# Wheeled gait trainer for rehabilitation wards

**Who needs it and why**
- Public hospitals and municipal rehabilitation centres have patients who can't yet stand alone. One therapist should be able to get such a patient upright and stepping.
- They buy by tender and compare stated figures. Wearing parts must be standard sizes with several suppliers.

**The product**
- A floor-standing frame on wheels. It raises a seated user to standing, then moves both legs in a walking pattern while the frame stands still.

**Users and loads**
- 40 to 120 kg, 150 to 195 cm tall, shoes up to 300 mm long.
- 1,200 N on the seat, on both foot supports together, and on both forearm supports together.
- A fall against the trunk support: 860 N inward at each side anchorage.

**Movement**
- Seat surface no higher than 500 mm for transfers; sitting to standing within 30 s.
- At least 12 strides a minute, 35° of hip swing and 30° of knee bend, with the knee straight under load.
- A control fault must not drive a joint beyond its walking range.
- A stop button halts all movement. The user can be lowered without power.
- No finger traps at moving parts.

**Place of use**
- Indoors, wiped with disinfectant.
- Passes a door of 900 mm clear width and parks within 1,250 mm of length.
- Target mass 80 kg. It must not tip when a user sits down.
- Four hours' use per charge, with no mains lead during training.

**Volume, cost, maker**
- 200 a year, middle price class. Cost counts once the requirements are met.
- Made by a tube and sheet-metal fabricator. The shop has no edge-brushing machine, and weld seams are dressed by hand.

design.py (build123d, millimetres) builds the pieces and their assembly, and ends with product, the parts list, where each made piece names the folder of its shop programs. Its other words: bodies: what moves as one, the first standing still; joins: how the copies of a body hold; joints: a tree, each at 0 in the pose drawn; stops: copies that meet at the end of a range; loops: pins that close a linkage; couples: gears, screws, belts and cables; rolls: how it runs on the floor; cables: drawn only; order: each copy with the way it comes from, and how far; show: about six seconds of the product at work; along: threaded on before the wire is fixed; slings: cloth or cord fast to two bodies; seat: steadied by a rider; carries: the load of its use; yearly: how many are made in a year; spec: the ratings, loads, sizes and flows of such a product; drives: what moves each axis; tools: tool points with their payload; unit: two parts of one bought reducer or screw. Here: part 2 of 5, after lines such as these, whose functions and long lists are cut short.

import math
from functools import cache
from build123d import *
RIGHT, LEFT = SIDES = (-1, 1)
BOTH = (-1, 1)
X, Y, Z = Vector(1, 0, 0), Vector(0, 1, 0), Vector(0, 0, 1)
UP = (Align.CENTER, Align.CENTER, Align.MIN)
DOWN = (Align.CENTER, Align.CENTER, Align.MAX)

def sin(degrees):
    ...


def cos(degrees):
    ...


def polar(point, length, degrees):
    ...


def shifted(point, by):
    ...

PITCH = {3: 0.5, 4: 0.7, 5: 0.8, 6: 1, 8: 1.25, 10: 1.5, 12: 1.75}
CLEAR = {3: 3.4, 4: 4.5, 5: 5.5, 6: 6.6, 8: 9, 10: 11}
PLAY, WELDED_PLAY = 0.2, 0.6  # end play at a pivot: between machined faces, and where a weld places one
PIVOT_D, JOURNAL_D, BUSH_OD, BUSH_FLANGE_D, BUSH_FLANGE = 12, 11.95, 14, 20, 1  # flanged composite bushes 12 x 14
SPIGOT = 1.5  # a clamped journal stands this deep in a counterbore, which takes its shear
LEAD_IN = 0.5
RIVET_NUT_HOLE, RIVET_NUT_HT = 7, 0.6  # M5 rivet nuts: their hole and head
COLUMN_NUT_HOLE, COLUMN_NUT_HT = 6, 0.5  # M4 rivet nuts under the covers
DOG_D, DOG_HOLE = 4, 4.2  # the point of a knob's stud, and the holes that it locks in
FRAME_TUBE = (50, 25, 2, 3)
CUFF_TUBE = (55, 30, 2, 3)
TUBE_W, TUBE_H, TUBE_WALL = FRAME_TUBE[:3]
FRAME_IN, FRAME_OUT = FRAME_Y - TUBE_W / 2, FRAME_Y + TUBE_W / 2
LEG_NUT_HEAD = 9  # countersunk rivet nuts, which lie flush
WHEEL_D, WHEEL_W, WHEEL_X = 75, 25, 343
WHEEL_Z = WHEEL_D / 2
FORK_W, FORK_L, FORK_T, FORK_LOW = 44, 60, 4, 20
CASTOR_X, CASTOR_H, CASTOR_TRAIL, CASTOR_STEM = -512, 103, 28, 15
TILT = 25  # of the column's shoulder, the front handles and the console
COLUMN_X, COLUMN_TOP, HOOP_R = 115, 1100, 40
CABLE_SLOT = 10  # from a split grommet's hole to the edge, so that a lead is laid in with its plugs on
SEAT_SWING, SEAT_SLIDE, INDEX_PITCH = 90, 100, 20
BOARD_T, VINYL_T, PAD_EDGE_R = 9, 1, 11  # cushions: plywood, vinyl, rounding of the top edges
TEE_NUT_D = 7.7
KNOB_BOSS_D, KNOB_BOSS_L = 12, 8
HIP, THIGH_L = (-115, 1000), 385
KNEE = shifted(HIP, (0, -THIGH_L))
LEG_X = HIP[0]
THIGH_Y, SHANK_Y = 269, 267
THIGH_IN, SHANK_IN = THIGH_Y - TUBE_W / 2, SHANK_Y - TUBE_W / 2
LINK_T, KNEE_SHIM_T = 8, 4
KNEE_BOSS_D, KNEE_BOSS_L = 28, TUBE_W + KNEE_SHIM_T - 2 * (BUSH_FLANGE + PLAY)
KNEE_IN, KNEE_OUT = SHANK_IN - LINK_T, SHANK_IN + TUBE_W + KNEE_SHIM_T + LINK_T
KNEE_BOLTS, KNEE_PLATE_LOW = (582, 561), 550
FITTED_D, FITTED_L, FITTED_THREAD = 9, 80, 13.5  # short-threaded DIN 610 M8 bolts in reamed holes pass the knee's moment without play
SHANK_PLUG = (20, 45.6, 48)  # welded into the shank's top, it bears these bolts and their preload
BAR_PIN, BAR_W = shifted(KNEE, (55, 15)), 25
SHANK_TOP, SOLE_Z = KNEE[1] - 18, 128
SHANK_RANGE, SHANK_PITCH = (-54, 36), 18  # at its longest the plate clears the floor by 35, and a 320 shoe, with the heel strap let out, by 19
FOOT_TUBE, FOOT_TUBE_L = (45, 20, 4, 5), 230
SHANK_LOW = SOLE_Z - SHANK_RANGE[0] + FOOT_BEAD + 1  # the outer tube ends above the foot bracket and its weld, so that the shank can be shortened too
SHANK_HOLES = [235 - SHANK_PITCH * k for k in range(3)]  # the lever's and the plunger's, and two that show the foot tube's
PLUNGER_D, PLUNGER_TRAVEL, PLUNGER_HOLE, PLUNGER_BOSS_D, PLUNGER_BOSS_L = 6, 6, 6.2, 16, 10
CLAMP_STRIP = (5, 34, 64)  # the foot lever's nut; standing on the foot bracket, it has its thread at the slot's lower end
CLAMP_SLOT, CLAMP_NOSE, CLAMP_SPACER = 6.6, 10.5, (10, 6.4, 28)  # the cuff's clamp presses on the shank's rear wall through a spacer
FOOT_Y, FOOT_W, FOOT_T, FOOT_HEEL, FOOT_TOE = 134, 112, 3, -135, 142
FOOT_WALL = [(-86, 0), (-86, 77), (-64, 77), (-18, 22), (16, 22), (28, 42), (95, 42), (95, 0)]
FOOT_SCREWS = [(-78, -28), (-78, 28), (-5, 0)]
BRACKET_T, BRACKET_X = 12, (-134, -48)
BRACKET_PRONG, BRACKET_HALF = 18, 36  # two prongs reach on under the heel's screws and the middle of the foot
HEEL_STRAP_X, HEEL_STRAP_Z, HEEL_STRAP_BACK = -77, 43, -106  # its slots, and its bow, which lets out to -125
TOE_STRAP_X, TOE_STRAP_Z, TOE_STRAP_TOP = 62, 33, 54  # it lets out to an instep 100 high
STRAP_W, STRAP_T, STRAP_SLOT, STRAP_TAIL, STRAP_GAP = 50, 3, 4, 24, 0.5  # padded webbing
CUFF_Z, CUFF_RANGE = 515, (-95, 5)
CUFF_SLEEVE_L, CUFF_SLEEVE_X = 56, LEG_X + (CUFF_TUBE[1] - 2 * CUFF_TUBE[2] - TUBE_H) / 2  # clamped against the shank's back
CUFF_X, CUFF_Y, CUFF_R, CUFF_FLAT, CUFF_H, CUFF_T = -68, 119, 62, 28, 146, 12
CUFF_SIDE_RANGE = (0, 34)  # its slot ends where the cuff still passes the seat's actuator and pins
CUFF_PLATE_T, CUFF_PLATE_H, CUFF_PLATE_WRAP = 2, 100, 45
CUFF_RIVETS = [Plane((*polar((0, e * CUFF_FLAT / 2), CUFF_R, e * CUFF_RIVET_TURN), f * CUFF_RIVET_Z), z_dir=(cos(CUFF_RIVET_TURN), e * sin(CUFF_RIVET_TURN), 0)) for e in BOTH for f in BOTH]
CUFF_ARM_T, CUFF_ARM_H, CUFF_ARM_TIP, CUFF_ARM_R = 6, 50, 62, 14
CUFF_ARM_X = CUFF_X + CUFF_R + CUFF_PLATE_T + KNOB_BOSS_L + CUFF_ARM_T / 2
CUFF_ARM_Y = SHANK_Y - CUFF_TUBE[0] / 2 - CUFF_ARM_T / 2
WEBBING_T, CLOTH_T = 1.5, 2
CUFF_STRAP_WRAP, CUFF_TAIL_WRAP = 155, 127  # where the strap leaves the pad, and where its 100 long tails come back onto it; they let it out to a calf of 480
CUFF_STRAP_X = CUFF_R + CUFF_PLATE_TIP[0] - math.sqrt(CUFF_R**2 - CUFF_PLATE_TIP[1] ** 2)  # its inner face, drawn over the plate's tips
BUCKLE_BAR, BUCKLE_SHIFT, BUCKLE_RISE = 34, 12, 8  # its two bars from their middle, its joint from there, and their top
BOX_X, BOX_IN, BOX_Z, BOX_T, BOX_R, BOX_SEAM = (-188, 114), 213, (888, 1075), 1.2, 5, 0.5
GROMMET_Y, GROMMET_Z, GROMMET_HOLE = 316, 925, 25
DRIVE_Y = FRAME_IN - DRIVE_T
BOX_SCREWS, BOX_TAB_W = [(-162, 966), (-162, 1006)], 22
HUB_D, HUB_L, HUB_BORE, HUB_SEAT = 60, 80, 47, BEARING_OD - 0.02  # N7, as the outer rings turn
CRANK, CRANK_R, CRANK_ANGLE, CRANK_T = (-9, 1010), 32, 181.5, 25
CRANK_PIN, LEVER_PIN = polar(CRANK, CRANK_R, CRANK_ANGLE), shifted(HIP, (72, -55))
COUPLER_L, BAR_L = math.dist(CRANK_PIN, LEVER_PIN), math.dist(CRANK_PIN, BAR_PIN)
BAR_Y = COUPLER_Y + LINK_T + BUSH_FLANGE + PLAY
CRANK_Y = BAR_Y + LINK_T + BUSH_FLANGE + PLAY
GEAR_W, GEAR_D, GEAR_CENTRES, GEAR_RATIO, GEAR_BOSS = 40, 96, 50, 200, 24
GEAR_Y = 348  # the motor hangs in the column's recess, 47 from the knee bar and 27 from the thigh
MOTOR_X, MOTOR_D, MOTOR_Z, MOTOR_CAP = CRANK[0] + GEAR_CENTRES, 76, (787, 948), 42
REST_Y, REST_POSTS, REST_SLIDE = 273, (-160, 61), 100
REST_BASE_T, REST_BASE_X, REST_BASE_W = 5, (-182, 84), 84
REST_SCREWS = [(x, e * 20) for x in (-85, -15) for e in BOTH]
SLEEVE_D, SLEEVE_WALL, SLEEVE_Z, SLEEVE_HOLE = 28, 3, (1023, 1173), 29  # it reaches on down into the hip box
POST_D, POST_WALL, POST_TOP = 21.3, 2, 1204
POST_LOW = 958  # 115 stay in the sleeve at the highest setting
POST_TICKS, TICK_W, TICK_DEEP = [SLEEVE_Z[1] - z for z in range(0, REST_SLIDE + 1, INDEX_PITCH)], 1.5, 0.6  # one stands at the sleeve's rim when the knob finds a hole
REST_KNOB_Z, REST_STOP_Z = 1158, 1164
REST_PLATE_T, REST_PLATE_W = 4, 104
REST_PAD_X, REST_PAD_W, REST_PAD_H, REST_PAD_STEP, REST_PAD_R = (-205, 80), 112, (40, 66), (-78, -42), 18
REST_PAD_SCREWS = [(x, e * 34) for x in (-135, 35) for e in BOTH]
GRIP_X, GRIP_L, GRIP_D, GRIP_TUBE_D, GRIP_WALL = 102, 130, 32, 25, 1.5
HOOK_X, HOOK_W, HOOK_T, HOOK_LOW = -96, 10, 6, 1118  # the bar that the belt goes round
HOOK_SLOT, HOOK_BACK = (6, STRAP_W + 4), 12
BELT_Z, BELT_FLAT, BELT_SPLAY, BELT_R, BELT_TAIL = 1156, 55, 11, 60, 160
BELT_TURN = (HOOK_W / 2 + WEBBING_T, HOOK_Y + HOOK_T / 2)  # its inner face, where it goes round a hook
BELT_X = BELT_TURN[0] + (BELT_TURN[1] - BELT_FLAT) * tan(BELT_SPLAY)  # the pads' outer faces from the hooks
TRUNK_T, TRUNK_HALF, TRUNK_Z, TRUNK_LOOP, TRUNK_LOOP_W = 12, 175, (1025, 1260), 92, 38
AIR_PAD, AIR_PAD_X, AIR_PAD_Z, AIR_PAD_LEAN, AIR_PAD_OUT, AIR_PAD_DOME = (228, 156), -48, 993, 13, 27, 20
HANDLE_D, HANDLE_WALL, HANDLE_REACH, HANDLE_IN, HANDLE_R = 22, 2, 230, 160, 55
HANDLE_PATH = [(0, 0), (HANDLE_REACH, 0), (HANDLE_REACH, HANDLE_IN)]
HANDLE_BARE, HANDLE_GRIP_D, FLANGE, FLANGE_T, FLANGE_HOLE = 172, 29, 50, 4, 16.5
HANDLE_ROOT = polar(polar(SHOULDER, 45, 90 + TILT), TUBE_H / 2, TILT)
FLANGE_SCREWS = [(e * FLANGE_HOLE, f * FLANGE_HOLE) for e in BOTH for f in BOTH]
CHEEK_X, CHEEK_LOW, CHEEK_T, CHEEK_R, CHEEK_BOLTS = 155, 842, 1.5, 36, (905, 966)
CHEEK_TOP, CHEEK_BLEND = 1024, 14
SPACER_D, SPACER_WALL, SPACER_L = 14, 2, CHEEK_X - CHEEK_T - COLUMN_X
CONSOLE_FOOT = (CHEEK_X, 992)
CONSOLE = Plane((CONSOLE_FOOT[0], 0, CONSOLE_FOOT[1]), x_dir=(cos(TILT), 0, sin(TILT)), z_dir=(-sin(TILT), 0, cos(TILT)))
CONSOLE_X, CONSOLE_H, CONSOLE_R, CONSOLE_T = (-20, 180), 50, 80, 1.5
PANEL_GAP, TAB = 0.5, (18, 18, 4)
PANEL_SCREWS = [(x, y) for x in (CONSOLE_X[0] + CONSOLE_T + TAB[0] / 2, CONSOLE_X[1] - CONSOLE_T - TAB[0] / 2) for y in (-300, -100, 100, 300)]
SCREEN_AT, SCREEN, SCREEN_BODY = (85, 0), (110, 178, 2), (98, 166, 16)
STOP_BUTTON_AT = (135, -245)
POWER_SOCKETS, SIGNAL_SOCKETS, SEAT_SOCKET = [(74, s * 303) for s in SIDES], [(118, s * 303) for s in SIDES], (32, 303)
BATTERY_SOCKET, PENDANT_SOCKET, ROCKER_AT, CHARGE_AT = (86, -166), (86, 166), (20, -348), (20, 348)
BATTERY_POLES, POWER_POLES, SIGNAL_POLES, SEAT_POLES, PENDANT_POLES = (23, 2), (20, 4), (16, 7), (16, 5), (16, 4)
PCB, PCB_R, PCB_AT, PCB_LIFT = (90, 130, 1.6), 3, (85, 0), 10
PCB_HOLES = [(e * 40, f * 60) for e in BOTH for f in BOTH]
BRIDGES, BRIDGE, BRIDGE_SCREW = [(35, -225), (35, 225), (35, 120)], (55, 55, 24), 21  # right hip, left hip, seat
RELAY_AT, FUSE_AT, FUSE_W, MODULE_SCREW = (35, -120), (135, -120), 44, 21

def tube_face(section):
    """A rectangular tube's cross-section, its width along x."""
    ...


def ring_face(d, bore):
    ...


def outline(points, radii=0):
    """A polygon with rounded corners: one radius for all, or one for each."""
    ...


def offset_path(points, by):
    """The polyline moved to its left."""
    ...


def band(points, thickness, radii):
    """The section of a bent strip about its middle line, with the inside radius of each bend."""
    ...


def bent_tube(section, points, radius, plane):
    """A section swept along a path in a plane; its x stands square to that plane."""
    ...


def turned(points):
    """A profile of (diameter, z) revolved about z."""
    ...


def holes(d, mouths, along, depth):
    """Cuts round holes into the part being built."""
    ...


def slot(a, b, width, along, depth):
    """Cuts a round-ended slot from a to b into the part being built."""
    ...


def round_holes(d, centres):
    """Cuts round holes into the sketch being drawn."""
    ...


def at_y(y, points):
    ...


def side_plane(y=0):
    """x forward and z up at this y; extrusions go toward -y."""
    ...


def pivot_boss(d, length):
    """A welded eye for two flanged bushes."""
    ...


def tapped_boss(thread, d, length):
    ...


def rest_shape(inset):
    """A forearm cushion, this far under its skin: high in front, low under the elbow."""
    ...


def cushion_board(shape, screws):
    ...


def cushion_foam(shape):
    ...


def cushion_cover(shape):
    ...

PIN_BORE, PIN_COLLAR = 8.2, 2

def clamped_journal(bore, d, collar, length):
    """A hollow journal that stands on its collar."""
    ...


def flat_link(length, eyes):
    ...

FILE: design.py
def hip_cover(s):
    """A tray, open to the column and below; y from its inner face."""
    (rear, front), (low, top), t, r = BOX_X, BOX_Z, BOX_T, BOX_R
    deep, tab, corner, gap = FRAME_IN - BOX_IN, DRIVE_Y - BOX_IN - t / 2, BOX_R + BOX_T, BOX_SEAM
    with BuildPart() as cover:
        walls = [(rear + t / 2, s * (tab - r)), (rear + t / 2, s * t / 2), (front - t / 2, s * t / 2), (front - t / 2, s * deep)]
        extrude(Plane.XY.offset(low) * band(walls, t, r), top - corner - low, dir=Z)
        lid = [(s * t / 2, top - 2 * corner), (s * t / 2, top - t / 2), (s * deep, top - t / 2)]
        extrude(Plane.YZ.offset(rear + corner) * band(lid, t, r), front - rear - 2 * corner, dir=X)
        for x, edge in ((rear, tab - r), (front - t, deep)):  # the end walls rise to the top
            extrude(Plane.YZ.offset(x) * outline([(s * (corner + 2), low), (s * edge, low), (s * edge, top), (s * (corner + 2), top)]), t, dir=X)
        ends = (rear + t + gap, front - t - gap)
        extrude(Plane.XY.offset(top - t) * outline([(ends[0], s * (corner + 2)), (ends[1], s * (corner + 2)), (ends[1], s * deep), (ends[0], s * deep)]), t, dir=Z)
        for x, z in BOX_SCREWS:  # tabs that lie on the drive plate
            extrude(Plane.XY.offset(z) * band([(rear + t / 2, s * (tab - 2 * r)), (rear + t / 2, s * tab), (x + 9, s * tab)], t, t), BOX_TAB_W / 2, both=True)
            holes(5.4, [(x, s * (tab - t), z)], s * Y, 2 * t)
        holes(GROMMET_HOLE, [(front, s * (GROMMET_Y - BOX_IN), GROMMET_Z)], -X, t)
        slot((front, s * (GROMMET_Y - BOX_IN), GROMMET_Z), (front, s * deep, GROMMET_Z), CABLE_SLOT, -X, t)
        holes(SLEEVE_HOLE, [(x, s * (REST_Y - BOX_IN), top) for x in REST_POSTS], -Z, t)
        holes(CLEAR[6] + 1, [(x, s * (REST_Y + y - BOX_IN), top) for x, y in REST_SCREWS], -Z, t)
    return cover.part


@cache
def make_right_hip_cover():
    return hip_cover(RIGHT)


@cache
def make_left_hip_cover():
    return hip_cover(LEFT)


# ---------------------------------------------------------------- legs

LEG_SECTION = Plane((LEG_X, 0, 0), x_dir=Y, z_dir=Z)


@cache
def make_thigh():
    with BuildPart() as thigh:
        extrude(LEG_SECTION.offset(KNEE[1]) * tube_face(FRAME_TUBE), THIGH_L)
        holes(HUB_D, at_y(-TUBE_W / 2, [HIP]), Y, TUBE_W)
        holes(KNEE_BOSS_D, at_y(-TUBE_W / 2, [KNEE]), Y, TUBE_W)
    return thigh.part


@cache
def make_knee_boss():
    return pivot_boss(KNEE_BOSS_D, KNEE_BOSS_L)


@cache
def make_thigh_lever():
    x, z = LEVER_PIN
    with BuildPart() as lever:
        with BuildSketch(Plane.XZ):
            add(outline([(LEG_X - 6, z - 45), (x + 14, z - 12), (x + 14, z + 13), (LEG_X - 6, z + 23)], [3, 13, 13, 3]))
            round_holes(BUSH_OD, [LEVER_PIN])
        extrude(amount=LINK_T / 2, both=True)
    return lever.part


@cache
def make_knee_bar():
    return flat_link(BAR_L, [0, BAR_L])


BAR_ROOT = SHANK_IN - SPIGOT
BAR_COLLAR_D, BAR_COLLAR = 28, BAR_Y - BUSH_FLANGE - PLAY - BAR_ROOT
BAR_SLEEVE_L = BAR_Y + LINK_T + PLAY - BAR_ROOT
BAR_COUNTERSINK = 18  # for an ISO 10642 M8 screw


@cache
def make_bar_sleeve():
    """The knee bar's journal, tapped M8 and drawn into the inner knee plate's counterbore."""
    return clamped_journal(8, BAR_COLLAR_D - 0.04, BAR_COLLAR, BAR_SLEEVE_L)


def inner_knee_plate(s):
    (x, z), (px, pz) = KNEE, BAR_PIN
    corners = [(x - 16, KNEE_PLATE_LOW), (x + 16, KNEE_PLATE_LOW), (x + 16, z - 26), (px + 18, z - 14), (px + 18, pz + 22), (x - 16, pz + 16)]
    with BuildPart() as plate:
        with BuildSketch(Plane.XZ):
            add(outline(corners, [4, 4, 12, 22, 22, 30]))
            round_holes(PIVOT_D, [KNEE])
            round_holes(FITTED_D, [(x, bolt) for bolt in KNEE_BOLTS])
        extrude(amount=LINK_T / 2, both=True)
        with Locations(Plane((px, -s * LINK_T / 2, pz), z_dir=-s * Y)):
            CounterSinkHole(PIN_BORE / 2, BAR_COUNTERSINK / 2, counter_sink_angle=90)
        holes(BAR_COLLAR_D, [(px, s * LINK_T / 2, pz)], -s * Y, SPIGOT)
    return plate.part


@cache
def make_right_knee_plate():
    return inner_knee_plate(RIGHT)


@cache
def make_left_knee_plate():
    return inner_knee_plate(LEFT)


@cache
def make_outer_knee_plate():
    x, z = KNEE
    with BuildPart() as plate:
        with BuildSketch(Plane.XZ):
            add(outline([(x - 16, KNEE_PLATE_LOW), (x + 16, KNEE_PLATE_LOW), (x + 16, z + 18), (x - 16, z + 18)], [4, 4, 12, 12]))
            round_holes(PIVOT_D, [KNEE])
            round_holes(FITTED_D, [(x, bolt) for bolt in KNEE_BOLTS])
        extrude(amount=LINK_T / 2, both=True)
    return plate.part


@cache
def make_knee_shim():
    x, half = LEG_X, TUBE_H / 2
    with BuildPart() as shim:
        with BuildSketch(Plane.XZ):
            add(outline([(x - half, KNEE_PLATE_LOW), (x + half, KNEE_PLATE_LOW), (x + half, SHANK_TOP), (x - half, SHANK_TOP)], 2))
            round_holes(FITTED_D + 0.5, [(x, bolt) for bolt in KNEE_BOLTS])
        extrude(amount=KNEE_SHIM_T / 2, both=True)
    return shim.part


CUFF_SLOT, FOOT_SLOT = [CUFF_Z + end for end in CUFF_RANGE], [SHANK_HOLES[0] + end for end in SHANK_RANGE]


@cache
def make_shank():
    front, rear = LEG_X + TUBE_H / 2, LEG_X - TUBE_H / 2
    with BuildPart() as shank:
        extrude(LEG_SECTION.offset(SHANK_LOW) * tube_face(FRAME_TUBE), SHANK_TOP - SHANK_LOW)
        holes(FITTED_D, [(LEG_X, -TUBE_W / 2, z) for z in KNEE_BOLTS], Y, TUBE_W)
        slot(*[(front, 0, z) for z in CUFF_SLOT], CLAMP_NOSE, -X, TUBE_WALL)
        slot(*[(rear, 0, z) for z in CUFF_SLOT], CLAMP_SLOT, X, TUBE_WALL)
        holes(CLEAR[6], [(front, 0, z) for z in SHANK_HOLES], -X, TUBE_H)
        holes(CLEAR[10], [(front, 0, SHANK_HOLES[0])], -X, TUBE_WALL)
    return shank.part


@cache
def make_shank_plug():
    """It hangs from z = 0, the shank's top."""
    with BuildPart() as plug:
        Box(*SHANK_PLUG, align=DOWN)
        holes(FITTED_D, [(0, -TUBE_W / 2, z - SHANK_TOP) for z in KNEE_BOLTS], Y, TUBE_W)
    return plug.part


@cache
def make_plunger_boss():
    """Welded on, and tapped M10 for the index plunger."""
    return tapped_boss(10, PLUNGER_BOSS_D, PLUNGER_BOSS_L)


@cache
def make_foot_tube():
    """The plunger finds the holes in its front wall; the slot in its rear wall ends its travel on the lever's stud"""
    settings, hanging = range(SHANK_RANGE[0], SHANK_RANGE[1] + 1, SHANK_PITCH), SHANK_HOLES[0] - (PLUNGER_HOLE - PLUNGER_D) / 2
    half, wall = FOOT_TUBE[1] / 2, FOOT_TUBE[2]
    with BuildPart() as tube:
        extrude(LEG_SECTION.offset(SOLE_Z) * tube_face(FOOT_TUBE), FOOT_TUBE_L)
        holes(PLUNGER_HOLE, [(LEG_X + half, 0, hanging + longer) for longer in settings], -X, wall)
        slot(*[(LEG_X - half, 0, z) for z in FOOT_SLOT], CLAMP_SLOT, X, wall)
    return tube.part


@cache
def make_clamp_strip():
    """About its M6 thread."""
    (t, w, h), low = CLAMP_STRIP, SOLE_Z - FOOT_SLOT[0] + 0.5
    with BuildPart() as strip:
        with BuildSketch(Plane.YZ):
            add(outline([(-w / 2, low), (w / 2, low), (w / 2, low + h), (-w / 2, low + h)], 4))
            round_holes(6, [(0, 0)])
        extrude(amount=t)
    return strip.part


@cache
def make_foot_bracket():
    """y from the foot's middle outward."""
    (rear, front), out, side, half = BRACKET_X, SHANK_Y + TUBE_W / 2 + 5 - FOOT_Y, FOOT_W / 2, BRACKET_HALF
    (heel_rear, heel_front), (mid_rear, mid_front) = [[x + e * BRACKET_PRONG / 2 for e in BOTH] for x, _ in FOOT_SCREWS[1:]]
    prongs = [(heel_rear, half), (heel_rear, -half), (heel_front, -half), (heel_front, half), (front - 8, half), (mid_rear, half - 20), (mid_rear, -half), (mid_front, -half), (mid_front, half - 8)]
    arm = [(front, side), (front, side + 30), (front - 25, out), (rear, out), (rear, side + 20), (rear + 14, side - 10)]
    with BuildPart() as bracket:
        with BuildSketch():
            add(outline(prongs + arm, [12, 8, 8, 10, 10, 10, 8, 8, 10] + [20, 30, 5, 5, 20, 10]))
            round_holes(5, FOOT_SCREWS)
        extrude(amount=BRACKET_T / 2, both=True)
    return bracket.part


@cache
def make_foot_plate():
    half, t, (rear, _), (front, _) = FOOT_W / 2, FOOT_T, FOOT_WALL[0], FOOT_WALL[-1]
    flat = half - 2 * t - 1.5
    with BuildPart() as plate:
        extrude(Plane.YZ.offset(rear) * band([(t / 2 - half, 90), (t / 2 - half, t / 2), (half - t / 2, t / 2), (half - t / 2, 90)], t, t), front - rear, dir=X)
        extrude(Plane.XZ * outline(FOOT_WALL, [0, 10, 14, 25, 20, 10, 6, 0]), half, both=True, mode=Mode.INTERSECT)
        extrude(outline([(FOOT_HEEL, -flat), (FOOT_TOE, -flat), (FOOT_TOE, flat), (FOOT_HEEL, flat)], [42, 18, 18, 42]), t, dir=Z)
        holes(CLEAR[5], FOOT_SCREWS, Z, t)
        slot(*[(HEEL_STRAP_X, -half, HEEL_STRAP_Z + e * STRAP_W / 2) for e in BOTH], STRAP_SLOT, Y, FOOT_W)
        slot(*[(TOE_STRAP_X + e * STRAP_W / 2, -half, TOE_STRAP_Z) for e in BOTH], STRAP_SLOT, Y, FOOT_W)
    return plate.part


STRAP_IN, STRAP_OUT = FOOT_W / 2 - FOOT_T - 1.5 * STRAP_T, FOOT_W / 2 + 1.5 * STRAP_T  # a strap's middle line on each side of a foot plate's wall


@cache
def make_heel_strap():
    """Out through both walls of the foot plate and back round their edges; the long tail lies across its back."""
    t, x, edge = STRAP_T, HEEL_STRAP_X - (STRAP_SLOT - STRAP_T) / 2, FOOT_WALL[0][0] - 2 * STRAP_T
    half, over = [(HEEL_STRAP_BACK, 34), (x, STRAP_IN), (x, STRAP_OUT), (edge, STRAP_OUT)], HEEL_STRAP_BACK - t - STRAP_GAP
    path = [polar((edge, -STRAP_OUT), STRAP_TAIL, 127), *[(a, -b) for a, b in half[::-1]], *half, (over, 36), (over, -30)]
    with BuildPart() as strap:
        extrude(Plane.XY.offset(HEEL_STRAP_Z) * band(path, t, [t, t, t, 20, 20, t, t, t, 20]), STRAP_W / 2, both=True)
    return strap.part


@cache
def make_toe_strap():
    """Out through both walls and up over their edges; the long tail lies across its top."""
    t, z, top = STRAP_T, TOE_STRAP_Z + (STRAP_SLOT - STRAP_T) / 2, TOE_STRAP_TOP
    half, over = [(20, top), (STRAP_IN, top - 8), (STRAP_IN, z), (STRAP_OUT, z), (STRAP_OUT, top - 7)], top + t + STRAP_GAP
    path = [(-STRAP_IN - 2, top - 3), *[(-a, b) for a, b in half[::-1]], *half, (21, over), (-21, over), (-44, over - 6)]
    with BuildPart() as strap:
        extrude(Plane.YZ.offset(TOE_STRAP_X) * band(path, t, [t, t, t, t, 60, 60, t, t, t, t, 60, 60]), STRAP_W / 2, both=True)
    return strap.part


@cache
def make_cuff_sleeve():
    with BuildPart() as sleeve:
        extrude(Plane((0, 0, 0), x_dir=Y, z_dir=Z) * tube_face(CUFF_TUBE), CUFF_SLEEVE_L / 2, both=True)
        holes(CLAMP_NOSE, [(CUFF_TUBE[1] / 2, 0, 0)], -X, CUFF_TUBE[2])
        holes(CLAMP_SLOT, [(-CUFF_TUBE[1] / 2, 0, 0)], X, CUFF_TUBE[2])
    return sleeve.part


@cache
def make_cuff_arm():
    """Drawn for the left leg; turned over, it serves the right."""
    x, y, half, t = CUFF_ARM_X, CUFF_ARM_Y, CUFF_ARM_H / 2, CUFF_ARM_T
    with BuildPart() as arm:
        extrude(band([(LEG_X - 9, y), (x, y), (x, CUFF_ARM_TIP - 10)], t, CUFF_ARM_R), half, both=True)
        nose = [(y + t, -half), (y + t, half), (CUFF_ARM_TIP + 28, half), (CUFF_ARM_TIP - 6, 0), (CUFF_ARM_TIP + 28, -half)]
        extrude(Plane.YZ * outline(nose, [0, 0, 15, 10, 15]), 2 * abs(LEG_X), both=True, mode=Mode.INTERSECT)
        slot(*[(x - t, CUFF_Y + end, 0) for end in CUFF_SIDE_RANGE], CLAMP_SLOT, X, 2 * t)
        for e in BOTH:
            slot((LEG_X + 32, y - t, e * 11), (x - 36, y - t, e * 11), CLAMP_SLOT, Y, 2 * t)
    return arm.part


def cuff_band(r, t, end):
    """Part of a cuff's oval, from the flat at +x round both ways by end degrees; r is the inside radius."""
    with BuildSketch() as face:
        with BuildLine():
            for radius in (r, r + t):
                Line((radius, -CUFF_FLAT / 2), (radius, CUFF_FLAT / 2))
                for e in BOTH:
                    CenterArc((0, e * CUFF_FLAT / 2), radius, 0, e * end)
            for e in BOTH:
                Line(*[polar((0, e * CUFF_FLAT / 2), radius, e * end) for radius in (r, r + t)])
        make_face()
    return face.sketch


def rivet_holes(seats):
    for seat in seats:
        holes(4.2, [seat.offset(-2 * CLOTH_T).origin], seat.z_dir, 2 * (CLOTH_T + CUFF_PLATE_T))


@cache
def make_cuff_plate():
    with BuildPart() as plate:
        extrude(cuff_band(CUFF_R, CUFF_PLATE_T, CUFF_PLATE_WRAP), CUFF_PLATE_H / 2, both=True)
        rivet_holes(CUFF_RIVETS)
    return plate.part


def cuff_layer(r, t, rivets=()):
    """Open at the back; r is the outside radius."""
    with BuildPart() as layer:
        with BuildSketch():
            SlotCenterToCenter(CUFF_FLAT, 2 * r, rotation=90)
            SlotCenterToCenter(CUFF_FLAT, 2 * (r - t), rotation=90, mode=Mode.SUBTRACT)
            Rectangle(r, 1, align=(Align.MAX, Align.CENTER), mode=Mode.SUBTRACT)
        extrude(amount=CUFF_H / 2, both=True)
        rivet_holes(rivets)
    return layer.part


@cache
def make_cuff_cloth():
    return cuff_layer(CUFF_R, CLOTH_T, CUFF_RIVETS)


@cache
def make_cuff_foam():
    return cuff_layer(CUFF_R - CLOTH_T, CUFF_T - CLOTH_T)


def buckle_end(back):
    """A strap's middle line up through a buckle that lies on x = back, and outward over its bar."""
    y, x = BUCKLE_BAR - 1.5 * WEBBING_T, back - BUCKLE_RISE - WEBBING_T / 2
    return [(x, y), (x, y + STRAP_TAIL)]


@cache
def make_cuff_strap():
    """One length round the steel plate and the pad, between the buckle's halves; its tails are laid back, and let out to fit."""
    t, centre, (bar, _) = WEBBING_T, (0, CUFF_FLAT / 2), buckle_end(-CUFF_R)
    r, over = CUFF_R + t / 2, CUFF_R + 1.5 * t + STRAP_GAP
    corner, tail_corner = [polar(centre, radius / cos((wrap - 90) / 2), (wrap + 90) / 2) for radius, wrap in ((r, CUFF_STRAP_WRAP), (over, CUFF_TAIL_WRAP))]
    slot_mouth = polar(corner, (bar[1] - corner[1]) / cos(CUFF_STRAP_WRAP), CUFF_STRAP_WRAP + 90)
    bar_end = polar(tail_corner, (tail_corner[0] - bar[0]) / sin(CUFF_TAIL_WRAP), CUFF_TAIL_WRAP + 90)
    half = [(CUFF_STRAP_X + t / 2, centre[1] + r), corner, slot_mouth, bar, bar_end, tail_corner, (10, centre[1] + over)]
    radii = [CUFF_R, CUFF_R, t, t, 6, over - t / 2]
    with BuildPart() as strap:
        extrude(band([(a, -b) for a, b in half[::-1]] + half, t, radii[::-1] + radii), STRAP_W / 2, both=True)
        holes(KNOB_BOSS_D + 0.5, [(CUFF_STRAP_X, 0, 0)], X, t)
    return strap.part


# ---------------------------------------------------------------- forearm rests, belt and air pads


@cache
def make_rest_base():
    (rear, front), half = REST_BASE_X, REST_BASE_W / 2
    with BuildPart() as base:
        with BuildSketch():
            add(outline([(rear, -half), (front, -half), (front, half), (rear, half)], 14))
            round_holes(SLEEVE_D + PLAY, [(x, 0) for x in REST_POSTS])
            round_holes(CLEAR[6], REST_SCREWS)
        extrude(amount=REST_BASE_T)
    return base.part


@cache
def make_rest_sleeve():
    """Its knob lies toward +x and its stop screw opposite."""
    with BuildPart() as sleeve:
        extrude(Plane.XY.offset(SLEEVE_Z[0]) * ring_face(SLEEVE_D, SLEEVE_D - 2 * SLEEVE_WALL), SLEEVE_Z[1] - SLEEVE_Z[0])
        holes(KNOB_BOSS_D + 0.1, [(SLEEVE_D / 2, 0, REST_KNOB_Z)], -X, SLEEVE_D / 2)
        holes(3, [(-SLEEVE_D / 2, 0, REST_STOP_Z)], X, SLEEVE_D / 2)
    return sleeve.part


POST_SLOT, POST_SLOT_W = (REST_STOP_Z - REST_SLIDE, REST_STOP_Z), 3.6


@cache
def make_rest_post():
    with BuildPart() as post:
        extrude(Plane.XY.offset(POST_LOW) * ring_face(POST_D, POST_D - 2 * POST_WALL), POST_TOP - POST_LOW)
        holes(DOG_HOLE, [(POST_D / 2, 0, REST_KNOB_Z - z) for z in range(-INDEX_PITCH, REST_SLIDE + 1, INDEX_PITCH)], -X, POST_D / 2)
        slot(*[(-POST_D / 2, 0, z) for z in POST_SLOT], POST_SLOT_W, X, POST_D / 2)  # ends the rest's travel
        with Locations(*[(POST_D / 2, 0, z) for z in POST_TICKS]):
            Box(2 * TICK_DEEP, POST_D, TICK_W, mode=Mode.SUBTRACT)
    return post.part


@cache
def make_rest_plate():
    rear, front, half, tongue = REST_PAD_X[0] + 4, REST_PAD_X[1] - 4, REST_PLATE_W / 2, GRIP_D / 2 + 8
    edge = [(rear, half), (front, half), (front, tongue), (GRIP_X + tongue, tongue)]
    with BuildPart() as plate:
        with BuildSketch():
            add(outline(edge + [(x, -y) for x, y in edge[::-1]], [14, 12, 8, 22, 22, 8, 12, 14]))
            round_holes(CLEAR[6], REST_PAD_SCREWS)
        extrude(amount=REST_PLATE_T)
    return plate.part


@cache
def make_belt_hook():
    """A rib under the rest's inner edge, with a closed slot that the belt is threaded through."""
    top, rib, front, eye = POST_TOP, BELT_Z + HOOK_SLOT[1] / 2, HOOK_X + HOOK_W / 2, HOOK_X - (HOOK_W + HOOK_SLOT[0]) / 2
    rear = eye - HOOK_SLOT[0] / 2 - HOOK_BACK
    corners = [(-170, top), (-170, rib), (rear, rib), (rear, HOOK_LOW), (front, HOOK_LOW), (front, rib), (60, rib), (60, top)]
    with BuildPart() as hook:
        with BuildSketch(Plane.XZ):
            add(outline(corners, [0, 14, 8, 6, 4, 1.5, 14, 0]))
            with Locations((eye, BELT_Z)):
                RectangleRounded(*HOOK_SLOT, 1.5, mode=Mode.SUBTRACT)
        extrude(amount=HOOK_T / 2, both=True)
    return hook.part


@cache
def make_grip_tube():
    with BuildPart() as tube:
        extrude(ring_face(GRIP_TUBE_D, GRIP_TUBE_D - 2 * GRIP_WALL), GRIP_L - 3)
    return tube.part


@cache
def make_rest_board():
    return cushion_board(rest_shape, REST_PAD_SCREWS)


@cache
def make_rest_foam():
    return cushion_foam(rest_shape)


@cache
def make_rest_cover():
    return cushion_cover(rest_shape)


def wing_plane(e):
    """The outer face of a trunk pad's wing, x along it from the middle outward."""
    return Plane((BELT_X, e * BELT_FLAT, 0), x_dir=(-sin(BELT_SPLAY), e * cos(BELT_SPLAY), 0), z_dir=(cos(BELT_SPLAY), e * sin(BELT_SPLAY), 0))


def trunk_layer(under, t):
    """A layer of a trunk pad, this far under its outer face; it is bowed toward +x."""
    (low, top), wing, start = TRUNK_Z, TRUNK_HALF - BELT_FLAT, 8
    ends = [polar((BELT_X, e * BELT_FLAT), start, e * (90 + BELT_SPLAY)) for e in BOTH]
    middle = offset_path([ends[0], (BELT_X, -BELT_FLAT), (BELT_X, BELT_FLAT), ends[1]], under + t / 2)
    corners = [(start, low), (wing - 28, low + 14), (wing, BELT_Z - 50), (wing, BELT_Z + 46), (start + 45, top - 14), (start, top)]
    with BuildPart() as layer:
        extrude(Plane.XY.offset(low) * band(middle, t, BELT_R - under - t), top - low, dir=Z)
        for e in BOTH:
            extrude(wing_plane(e).offset(-under) * outline([(x, e * z) for x, z in corners], [0, 60, 90, 36, 90, 0]), t, dir=-wing_plane(e).z_dir)
    return layer.part


@cache
def make_trunk_cloth():
    return trunk_layer(0, CLOTH_T)


@cache
def make_trunk_foam():
    return trunk_layer(CLOTH_T, TRUNK_T - CLOTH_T)


@cache
def make_trunk_belt():
    """Over the front pad, through both hooks' slots, and over the back pad to the buckle; its tails are laid back, and let out to fit."""
    (x, y), t, tail = BELT_TURN, WEBBING_T, buckle_end(-BELT_X)
    inner = [(BELT_X, 0), (BELT_X, BELT_FLAT), (x, y), (-x, y), (-BELT_X, BELT_FLAT), (-BELT_X, tail[0][1])]
    tip = polar((-BELT_X - 2 * t, BELT_FLAT), BELT_TAIL, 90 - BELT_SPLAY)
    half, radii = offset_path(inner, -t / 2)[1:] + tail + [tip], [BELT_R, t, t, BELT_R, t, t, BELT_R]
    with BuildPart() as belt:
        extrude(band([(a, -b) for a, b in half[::-1]] + half, t, radii[::-1] + radii), STRAP_W / 2, both=True)
    return belt.part


@cache
def make_belt_loop():
    """Sewn to a trunk pad above and below the belt; z from the pad's face."""
    t, span = WEBBING_T, STRAP_W / 2 + 3
    half = [(span, 1.5 * t), (span + 6, t / 2), (76, t / 2)]
    with BuildPart() as loop:
        extrude(Plane.YZ * band([(-y, z) for y, z in half[::-1]] + half, t, 6), TRUNK_LOOP_W / 2, both=True)
    return loop.part


def pillow(inset, crown):
    """Half an air pad, this far under its skin: from the seam at z = 0 up to a flat crown, which is a plane."""
    with BuildPart() as half:
        with BuildSketch(Plane.XY):
            RectangleRounded(AIR_PAD[0] - 2 * inset, AIR_PAD[1] - 2 * inset, 10 - inset)
        with BuildSketch(Plane.XY.offset(2 - inset / 2)):
            RectangleRounded(AIR_PAD[0] - 2 * inset, AIR_PAD[1] - 2 * inset, 10 - inset)
        for margin, under, radius in ((10, 5, 24), (28, 1.2, 30), (48, 0, 22)):
            with BuildSketch(crown.offset(-inset - under * crown.origin.Z / AIR_PAD_DOME)):
                RectangleRounded(AIR_PAD[0] - 2 * margin - inset, AIR_PAD[1] - 2 * margin - inset, radius)
        loft(ruled=True)
    return half.part


AIR_FACE_CROWN = Plane.XY.offset(AIR_PAD_DOME)
AIR_BACK_CROWN = Plane((0, 0, AIR_PAD_OUT / cos(AIR_PAD_LEAN)), x_dir=X, z_dir=(0, sin(AIR_PAD_LEAN), cos(AIR_PAD_LEAN)))


def air_skin(crown):
    with BuildPart() as skin:
        add(pillow(0, crown))
        add(pillow(VINYL_T, crown), mode=Mode.SUBTRACT)
    return skin.part


@cache
def make_air_pad_face():
    return air_skin(AIR_FACE_CROWN)


@cache
def make_air_pad_back():
    return air_skin(AIR_BACK_CROWN)


# ---------------------------------------------------------------- handles and console


def handle_seat(y):
    """The column's shoulder, under a front handle."""
    return Plane((HANDLE_ROOT[0], y, HANDLE_ROOT[1]), x_dir=Y, z_dir=CONSOLE.x_dir)


@cache
def make_handle_flange():
    with BuildPart() as flange:
        with BuildSketch():
            RectangleRounded(FLANGE, FLANGE, 10)
            round_holes(CLEAR[5], FLANGE_SCREWS)
        extrude(amount=FLANGE_T)
    return flange.part


@cache
def make_front_handle():
    return bent_tube(ring_face(HANDLE_D, HANDLE_D - 2 * HANDLE_WALL), HANDLE_PATH, HANDLE_R, Plane.XY)


def console_outline(inset):
    rear, front, half = CONSOLE_X[0] + inset, CONSOLE_X[1] - inset, FRAME_OUT - inset
    return outline([(rear, -half), (front, -half), (front, half), (rear, half)], [0, CONSOLE_R - inset, CONSOLE_R - inset, 0])

@cache
def make_console_top():
    with BuildPart() as top:
        with BuildSketch():
            add(console_outline(0))
            with Locations(SCREEN_AT):
                RectangleRounded(SCREEN_BODY[0] + 1, SCREEN_BODY[1] + 1, 1, mode=Mode.SUBTRACT)
            round_holes(22.3, [STOP_BUTTON_AT])
        extrude(amount=CONSOLE_T)
    return top.part


@cache
def make_console_rim():
    """One strip round the console, whose ends are the outer cheeks."""
    t, high = CONSOLE_T, CONSOLE_H - CONSOLE_T
    rear, front, half = CONSOLE_X[0], CONSOLE_X[1] - t / 2, FRAME_OUT - t / 2
    back, low, foot = [tuple(CONSOLE.to_local_coords((x, 0, z)))[::2] for x, z in ((COLUMN_X, CHEEK_TOP), (COLUMN_X, CHEEK_LOW), (CHEEK_X, CHEEK_LOW))]
    cheek = outline([back, low, foot, (0, 0), (30, 0), (30, high), (rear, high)], [0, 0, CHEEK_R, CHEEK_BLEND, 0, 0, 0])
    with BuildPart() as rim:
        extrude(band([(rear, -half), (front, -half), (front, half), (rear, half)], t, CONSOLE_R - t), high, dir=Z)
        for s in SIDES:
            extrude(side_plane(s * half) * cheek, t / 2, both=True)
    return rim.part


@cache
def make_console_back():
    with BuildPart() as back:
        Box(CONSOLE_T, 2 * (FRAME_OUT - CONSOLE_T), CONSOLE_H - CONSOLE_T, align=(Align.MIN, Align.CENTER, Align.MIN))
    return back.part


@cache
def make_panel_tab():
    with BuildPart() as tab:
        with BuildSketch():
            Rectangle(*TAB[:2])
            round_holes(4, [(0, 0)])
        extrude(amount=TAB[2])
    return tab.part


def module_screws():
    """M3 screws that come up into the bridges, the relay and the fuse holder."""
    return [shifted(at, (e * BRIDGE_SCREW, e * BRIDGE_SCREW)) for at in BRIDGES for e in BOTH] + [shifted(at, (0, e * MODULE_SCREW)) for at in (RELAY_AT, FUSE_AT) for e in BOTH]


@cache
def make_console_panel():
    with BuildPart() as panel:
        with BuildSketch():
            add(console_outline(CONSOLE_T + PANEL_GAP))
            with Locations(*[(CONSOLE_X[0], s * FRAME_OUT) for s in SIDES]):  # clear of the cheeks
                Rectangle(2 * (PANEL_GAP - CONSOLE_X[0]), 2 * (TUBE_W + PANEL_GAP), mode=Mode.SUBTRACT)
            round_holes(CLEAR[4], PANEL_SCREWS)
            round_holes(CLEAR[3], module_screws())
            round_holes(4.2, [shifted(PCB_AT, p) for p in PCB_HOLES])
            round_holes(BATTERY_POLES[0] + PLAY, [BATTERY_SOCKET])  # M23
            round_holes(POWER_POLES[0] + PLAY, POWER_SOCKETS)  # M20
            round_holes(SIGNAL_POLES[0] + PLAY, SIGNAL_SOCKETS + [SEAT_SOCKET, PENDANT_SOCKET])  # GX16
            round_holes(8.2, [CHARGE_AT])
            with Locations(ROCKER_AT):
                Rectangle(12.9, 19.2, mode=Mode.SUBTRACT)
        extrude(amount=CONSOLE_T)
    return panel.part


@cache
def make_inner_cheek():
    heel = polar(CONSOLE_FOOT, CONSOLE_X[0], TILT)
    peak = polar(heel, (CHEEK_TOP - heel[1]) / cos(TILT), 90 + TILT)
    with BuildPart() as cheek:
        extrude(Plane.XZ * outline([(COLUMN_X, CHEEK_LOW), (CHEEK_X, CHEEK_LOW), CONSOLE_FOOT, heel, peak, (COLUMN_X, CHEEK_TOP)], [0, CHEEK_R, 0, 0, 0, 0]), CHEEK_T / 2, both=True)
    return cheek.part


@cache
def make_cheek_face():
    t = CHEEK_T
    with BuildPart() as face:
        extrude(Plane.XZ * band([(COLUMN_X, CHEEK_LOW + t / 2), (CHEEK_X - t / 2, CHEEK_LOW + t / 2), (CHEEK_X - t / 2, CONSOLE_FOOT[1] - 1)], t, CHEEK_R - t), TUBE_W / 2 - t, both=True)
        holes(CLEAR[8], [(CHEEK_X, 0, z) for z in CHEEK_BOLTS], -X, t)
    return face.part


@cache
def make_cheek_spacer():
    with BuildPart() as spacer:
        extrude(ring_face(SPACER_D, SPACER_D - 2 * SPACER_WALL), SPACER_L)
    return spacer.part


@cache
def make_controller_board():
    with BuildPart() as board:
        with BuildSketch():
            RectangleRounded(*PCB[:2], PCB_R)
            round_holes(3.2, PCB_HOLES)
        extrude(amount=PCB[2])
    return board.part


# ---------------------------------------------------------------- bought pieces


def hexagon(across_flats):
    with BuildSketch() as face:
        RegularPolygon(across_flats / 2, 6, major_radius=False)
    return face.sketch


def shank_profile(d, length):
    tip = 0.6 * PITCH[d]
    return [(0, -length), (d - 2 * tip, -length), (d, tip - length), (d, 0)]


@cache
def make_button_screw(d, length):
    """ISO 7380."""
    head, high, key = {3: (5.7, 1.65, 2), 4: (7.6, 2.2, 2.5), 5: (9.5, 2.75, 3), 6: (10.5, 3.3, 4), 8: (14, 4.4, 5)}[d]
    with BuildPart() as screw:
        add(turned(shank_profile(d, length) + [(head, 0), (head, 0.15 * high), (0.9 * head, 0.42 * high), (0.7 * head, 0.78 * high), (0.45 * head, high), (0, high)]))
        extrude(Plane.XY.offset(high) * hexagon(key), -0.6 * high, mode=Mode.SUBTRACT)
    return screw.part


@cache
def make_cap_screw(d, length):
    """ISO 4762."""
    head, key = {3: (5.5, 2.5), 8: (13, 6)}[d]
    with BuildPart() as screw:
        add(turned(shank_profile(d, length) + [(head, 0), (head, 0.9 * d), (head - 0.2 * d, d), (0, d)]))
        extrude(Plane.XY.offset(d) * hexagon(key), -0.55 * d, mode=Mode.SUBTRACT)
    return screw.part


@cache
def make_countersunk_screw(length):
    """ISO 10642 M8."""
    with BuildPart() as screw:
        add(turned(shank_profile(8, length)[:3] + [(8, -4.96), (17.92, 0), (0, 0)]))
        extrude(hexagon(5), -3.5, mode=Mode.SUBTRACT)
    return screw.part


@cache
def make_fitted_bolt():
    """DIN 610 M8."""
    shoulder = FITTED_THREAD - FITTED_L
    with BuildPart() as bolt:
        add(turned(shank_profile(8, FITTED_L)[:3] + [(8, shoulder), (FITTED_D - 0.01, shoulder + LEAD_IN), (FITTED_D - 0.01, 0), (0, 0)]))
        extrude(hexagon(13), 5.3)
    return bolt.part


@cache
def make_knee_screw():
    """ISO 7379, 12 x 70 with an M10 end."""
    length = KNEE_OUT - KNEE_IN
    with BuildPart() as screw:
        add(turned([(0, -length - 16), (8, -length - 16), (10, -length - 15), (10, -length), (11.97, -length), (11.97, 0), (18, 0), (18, 7), (16, 8), (0, 8)]))
        extrude(Plane.XY.offset(8) * hexagon(6), -5, mode=Mode.SUBTRACT)
    return screw.part


@cache
def make_nut(d, across_flats, high):
    with BuildPart() as nut:
        extrude(hexagon(across_flats), high)
        holes(d, [(0, 0, 0)], Z, high)
    return nut.part


@cache
def make_lock_nut():
    """ISO 7040 M8."""
    with BuildPart() as nut:
        add(make_nut(8, 13, 6.8))
        add(turned([(8, 6.8), (12.2, 6.8), (10.4, 9.2), (8, 9.2)]))
    return nut.part


CAPPED = {6: (10, 6, 14), 8: (13, 8, 17), 10: (16, 10, 20)}  # across flats, thread's length, height


@cache
def make_capped_nut(d):
    """A lock nut under a white plastic dome."""
    flats, nut, high = CAPPED[d]
    with BuildPart() as cap:
        with Locations((0, 0, nut)):
            Cylinder(flats / 2, high - nut, align=UP)
        fillet(cap.edges().sort_by(Axis.Z)[-1], 0.4 * flats)
        extrude(hexagon(flats), nut)
        holes(d, [(0, 0, 0)], Z, nut)
        holes(d + 0.4, [(0, 0, nut)], Z, high - nut - 3)
    return cap.part


@cache
def make_ring(d, bore, high):
    with BuildPart() as ring:
        extrude(ring_face(d, bore), high)
    return ring.part


EXTERNAL_CIRCLIP_T = 1  # ring thickness
EXTERNAL_CIRCLIP_LUG = 3.3  # height of the lugs, across the ring
EXTERNAL_CIRCLIP_B = 1.8  # ring's width opposite the gap
EXTERNAL_CIRCLIP_HOLE = 1.7  # plier holes
EXTERNAL_CIRCLIP_WIDE = 3.4  # width of a lug, along the ring
EXTERNAL_CIRCLIP_GROOVE = 11.5  # groove diameter
EXTERNAL_CIRCLIP_GAP = 3.3  # gap between the lugs, fitted


def make_external_circlip_ring():
    inner = EXTERNAL_CIRCLIP_GROOVE / 2  # it sits on the groove's floor
    across = EXTERNAL_CIRCLIP_GAP / 2 + EXTERNAL_CIRCLIP_WIDE / 2  # from the middle to a plier hole
    with BuildPart() as ring:
        with BuildSketch() as flat:
            with Locations((0, 0.2 * EXTERNAL_CIRCLIP_B)):
                Circle(inner + 0.8 * EXTERNAL_CIRCLIP_B)  # off centre: the ring thins towards its lugs
            with Locations((-across, -0.6 * inner), (across, -0.6 * inner)):
                Rectangle(EXTERNAL_CIRCLIP_WIDE, inner + EXTERNAL_CIRCLIP_LUG, align=(Align.CENTER, Align.MAX))
            Circle(inner + EXTERNAL_CIRCLIP_LUG, mode=Mode.INTERSECT)
            Circle(inner, mode=Mode.SUBTRACT)
            Rectangle(EXTERNAL_CIRCLIP_GAP, inner + 2 * EXTERNAL_CIRCLIP_LUG, align=(Align.CENTER, Align.MAX), mode=Mode.SUBTRACT)
            fillet(flat.vertices(), 0.15 * EXTERNAL_CIRCLIP_B)
            down = math.sqrt((inner + EXTERNAL_CIRCLIP_LUG - EXTERNAL_CIRCLIP_HOLE) ** 2 - across**2)
            with Locations((-across, -down), (across, -down)):
                Circle(EXTERNAL_CIRCLIP_HOLE / 2, mode=Mode.SUBTRACT)  # for the pliers
        extrude(amount=EXTERNAL_CIRCLIP_T)
    return ring.part


@cache
def make_bush(length):
    """Its flange stands on z = 0."""
    return turned([(PIVOT_D, BUSH_FLANGE - length), (BUSH_OD - 0.5, BUSH_FLANGE - length), (BUSH_OD, BUSH_FLANGE + 0.6 - length), (BUSH_OD, 0), (BUSH_FLANGE_D, 0), (BUSH_FLANGE_D, BUSH_FLANGE), (PIVOT_D, BUSH_FLANGE)])


@cache
def make_clinch_nut():
    return turned([(4, -0.9), (5.4, -0.9), (5.4, 0), (7.9, 0), (7.9, 2), (4, 2)])


RIVET_NUT_D = 5  # thread
RIVET_NUT_BODY = 6.9  # body diameter
RIVET_NUT_HEAD = 7.9  # head diameter
RIVET_NUT_L = 12.5  # whole length before setting
RIVET_NUT_TL = 5.5  # threaded length, at the far end
RIVET_NUT_NECK = 5.6  # bore of the thin-walled neck


@cache
def make_rivet_nut_nut():
    with BuildPart() as nut:
        Cylinder(RIVET_NUT_HEAD / 2, RIVET_NUT_HT, align=(Align.CENTER, Align.CENTER, Align.MIN))
        Cylinder(RIVET_NUT_BODY / 2, RIVET_NUT_L - RIVET_NUT_HT, align=(Align.CENTER, Align.CENTER, Align.MAX))
        chamfer(nut.faces().sort_by(Axis.Z)[0].edges(), 0.4)
        with Locations((0, 0, (RIVET_NUT_HT - RIVET_NUT_L) / 2 - 0.3)):
            with PolarLocations(RIVET_NUT_BODY / 2, 24):  # straight knurl
                Box(0.3, 0.06 * RIVET_NUT_BODY, RIVET_NUT_L - RIVET_NUT_HT - 0.6, mode=Mode.SUBTRACT)
        Cylinder(RIVET_NUT_D / 2, 3 * RIVET_NUT_L, mode=Mode.SUBTRACT)
        with Locations((0, 0, RIVET_NUT_HT - RIVET_NUT_L + RIVET_NUT_TL)):  # the neck that folds
            Cylinder(RIVET_NUT_NECK / 2, RIVET_NUT_L, align=(Align.CENTER, Align.CENTER, Align.MIN), mode=Mode.SUBTRACT)
    return nut.part


@cache
def make_column_nut():
    """A smooth M4 rivet nut: a thin neck under its head, then the thread."""
    body, top = COLUMN_NUT_HOLE - 0.04, COLUMN_NUT_HT
    return turned([(4, -10), (body - 0.8, -10), (body, -9.6), (body, 0), (7, 0), (7, top), (4.7, top), (4.7, -5.5), (4, -5.5)])


@cache
def make_leg_nut():
    """An M5 rivet nut with a countersunk head, whose top is z = 0."""
    body = RIVET_NUT_HOLE - 0.04
    return turned([(5, -12), (body - 0.8, -12), (body, -11.6), (body, (body - LEG_NUT_HEAD) / 2), (LEG_NUT_HEAD, 0), (RIVET_NUT_NECK, 0), (RIVET_NUT_NECK, -6.5), (5, -6.5)])


@cache
def make_tee_nut():
    return turned([(6, -7.7), (TEE_NUT_D, -7.7), (TEE_NUT_D, 0), (19, 0), (19, 1.3), (6, 1.3)])


@cache
def make_rivet(grip):
    return turned([(0, -grip - 2.4), (4, -grip - 1.8), (7, -grip), (4, -grip), (4, 0), (7, 0), (4, 1.8), (0, 2.4)])


@cache
def make_star_knob(d, stud, dog):
    """Its M6 stud ends in a dog point."""
    with BuildPart() as knob:
        with BuildSketch(Plane.XY.offset(9)) as star:
            Circle(d / 2)
            with PolarLocations(d * 0.56, 7):
                Circle(d * 0.13, mode=Mode.SUBTRACT)
            fillet(star.vertices(), d * 0.05)
        extrude(amount=0.4 * d)
        chamfer(knob.edges().group_by(Axis.Z)[-1], 1.2)
        end = -stud - dog
        add(turned([(0, end), (DOG_D - 0.8, end), (DOG_D, end + 0.4), (DOG_D, -stud), (6, -stud), (6, 0), (13, 0), (15, 9), (0, 9)]))
    return knob.part


WING_STUD = 12


@cache
def make_wing_knob():
    with BuildPart() as knob:
        with BuildSketch(Plane.XY.offset(6)):
            Ellipse(20, 6.5)
        extrude(amount=11)
        fillet(knob.edges().group_by(Axis.Z)[-1], 1.5)
        add(turned(shank_profile(6, WING_STUD) + [(14, 0), (12, 8), (0, 8)]))
    return knob.part


CUFF_ROD, FOOT_ROD = 40, 15


@cache
def make_clamp_lever(rod):
    """A quick-release cam lever on its M6 rod, shut; the lever points to +x."""
    with BuildPart() as lever:
        add(turned(shank_profile(6, rod) + [(17, 0), (17, 4), (0, 4)]))
        with Locations(Plane((0, 0, 10), z_dir=Y)):
            Cylinder(7.5, 12)
        extrude(Plane.XZ * band([(3, 14), (22, 14), (36, 8), (52, 9)], 4, 12), 4, both=True)
    return lever.part


@cache
def make_clamp_nut():
    return turned([(6, 0), (12, 0), (14, 1), (12, 12), (6, 12)])


PLUNGER_THREAD, PLUNGER_HEX = PLUNGER_BOSS_L + TUBE_WALL, 4


@cache
def make_plunger_body():
    """Its hexagon stands on z = 0."""
    with BuildPart() as body:
        add(turned(shank_profile(10, PLUNGER_THREAD) + [(0, 0)]))
        extrude(hexagon(12), PLUNGER_HEX)
        Hole((PLUNGER_D + 0.04) / 2)
    return body.part


@cache
def make_plunger_pin():
    """The sprung pin, out, with its knob."""
    d, tip, knob = PLUNGER_D - 0.02, -PLUNGER_THREAD - PLUNGER_TRAVEL, PLUNGER_HEX + 0.3
    return turned([(0, tip), (d - 1, tip), (d, tip + LEAD_IN), (d, knob), (11, knob), (11, knob + 4), (16, knob + 7), (16, knob + 10), (13, knob + 12), (0, knob + 12)])


@cache
def make_front_wheel():
    """Rubber tyre on a hub with two ball bearings; its axis is z."""
    hub = FORK_W / 2 - FORK_T - PLAY
    with BuildPart() as wheel:
        Cylinder(WHEEL_D / 2, WHEEL_W)
        fillet(wheel.edges().filter_by(GeomType.CIRCLE), 7)
        for e in BOTH:
            holes(52, [(0, 0, e * WHEEL_W / 2)], -e * Z, 4)
        Cylinder(10, 2 * hub)
        Hole(8.2 / 2)
    return wheel.part


@cache
def make_castor_head():
    return turned([(0, -22), (12, -22), (12, -7), (38, -7), (38, -2), (34, 0), (12, 0), (12, CASTOR_STEM - 1), (10, CASTOR_STEM), (0, CASTOR_STEM)])


CASTOR_AXLE = (-CASTOR_TRAIL, WHEEL_Z - CASTOR_H)


@cache
def make_castor_fork():
    """A hooded nylon fork; the wheel trails toward -x."""
    x, z = CASTOR_AXLE
    with BuildPart() as fork:
        extrude(Plane.XZ * outline([(24, -7.2), (-50, -7.2), (x - 26, z - 22), (x + 22, z - 26), (24, -34)], [4, 8, 22, 22, 25]), 22, both=True)
        chamfer(fork.edges().group_by(Axis.Y)[0] + fork.edges().group_by(Axis.Y)[-1], 3)
        holes(WHEEL_D + 5, [(x, -WHEEL_W / 2 - 0.5, z)], Y, WHEEL_W + 1)
        with Locations(Plane((x, 0, z), z_dir=Y)):
            Cylinder(4, 40)
        holes(12.1, [(0, 0, 0)], -Z, 22.2)
    return fork.part


@cache
def make_castor_wheel():
    with BuildPart() as wheel:
        Cylinder(WHEEL_D / 2, WHEEL_W)
        fillet(wheel.edges().filter_by(GeomType.CIRCLE), 6)
        Hole(8.1 / 2)
    return wheel.part


@cache
def make_castor_pedal():
    with BuildPart() as pedal:
        extrude(Plane.XZ * outline([(-46, -12), (-66, -14), (-84, -26), (-82, -30), (-64, -23), (-48, -23)], 1.5), 16, both=True)
        add(make_castor_fork(), mode=Mode.SUBTRACT)
    return pedal.part


@cache
def make_castor_cap():
    return turned([(0, 0), (24, 0), (21, 1.5), (0, 2)])


@cache
def make_tube_plug(section):
    w, h, wall, r = section
    with BuildPart() as plug:
        with BuildSketch():
            RectangleRounded(w, h, r)
        extrude(amount=3)
        with BuildSketch():
            add(tube_face((w - 2 * wall + 0.08, h - 2 * wall + 0.08, 1, 1.5)))
        extrude(amount=-11)
    return plug.part


# The worm gear motor has its origin on the output axis, in the middle of the case
WORM_D, WHEEL_GEAR_D = 20, 79
MOTOR_TOP, MOTOR_FOOT = (z - CRANK[1] for z in MOTOR_Z[::-1])
CARRIER_H, CARRIER_STUD, MAGNET, ENCODER_TAP = 8, 8, (6, 2.5), 9
OUTPUT_JOURNAL, OUTPUT_SHOULDER, OUTPUT_END = 30, GEAR_Y - CRANK_Y - CRANK_T, GEAR_Y - CRANK_Y - 0.5
OUTPUT_TAIL = GEAR_BOSS - CARRIER_H - 1  # the magnet turns 1 from the encoder
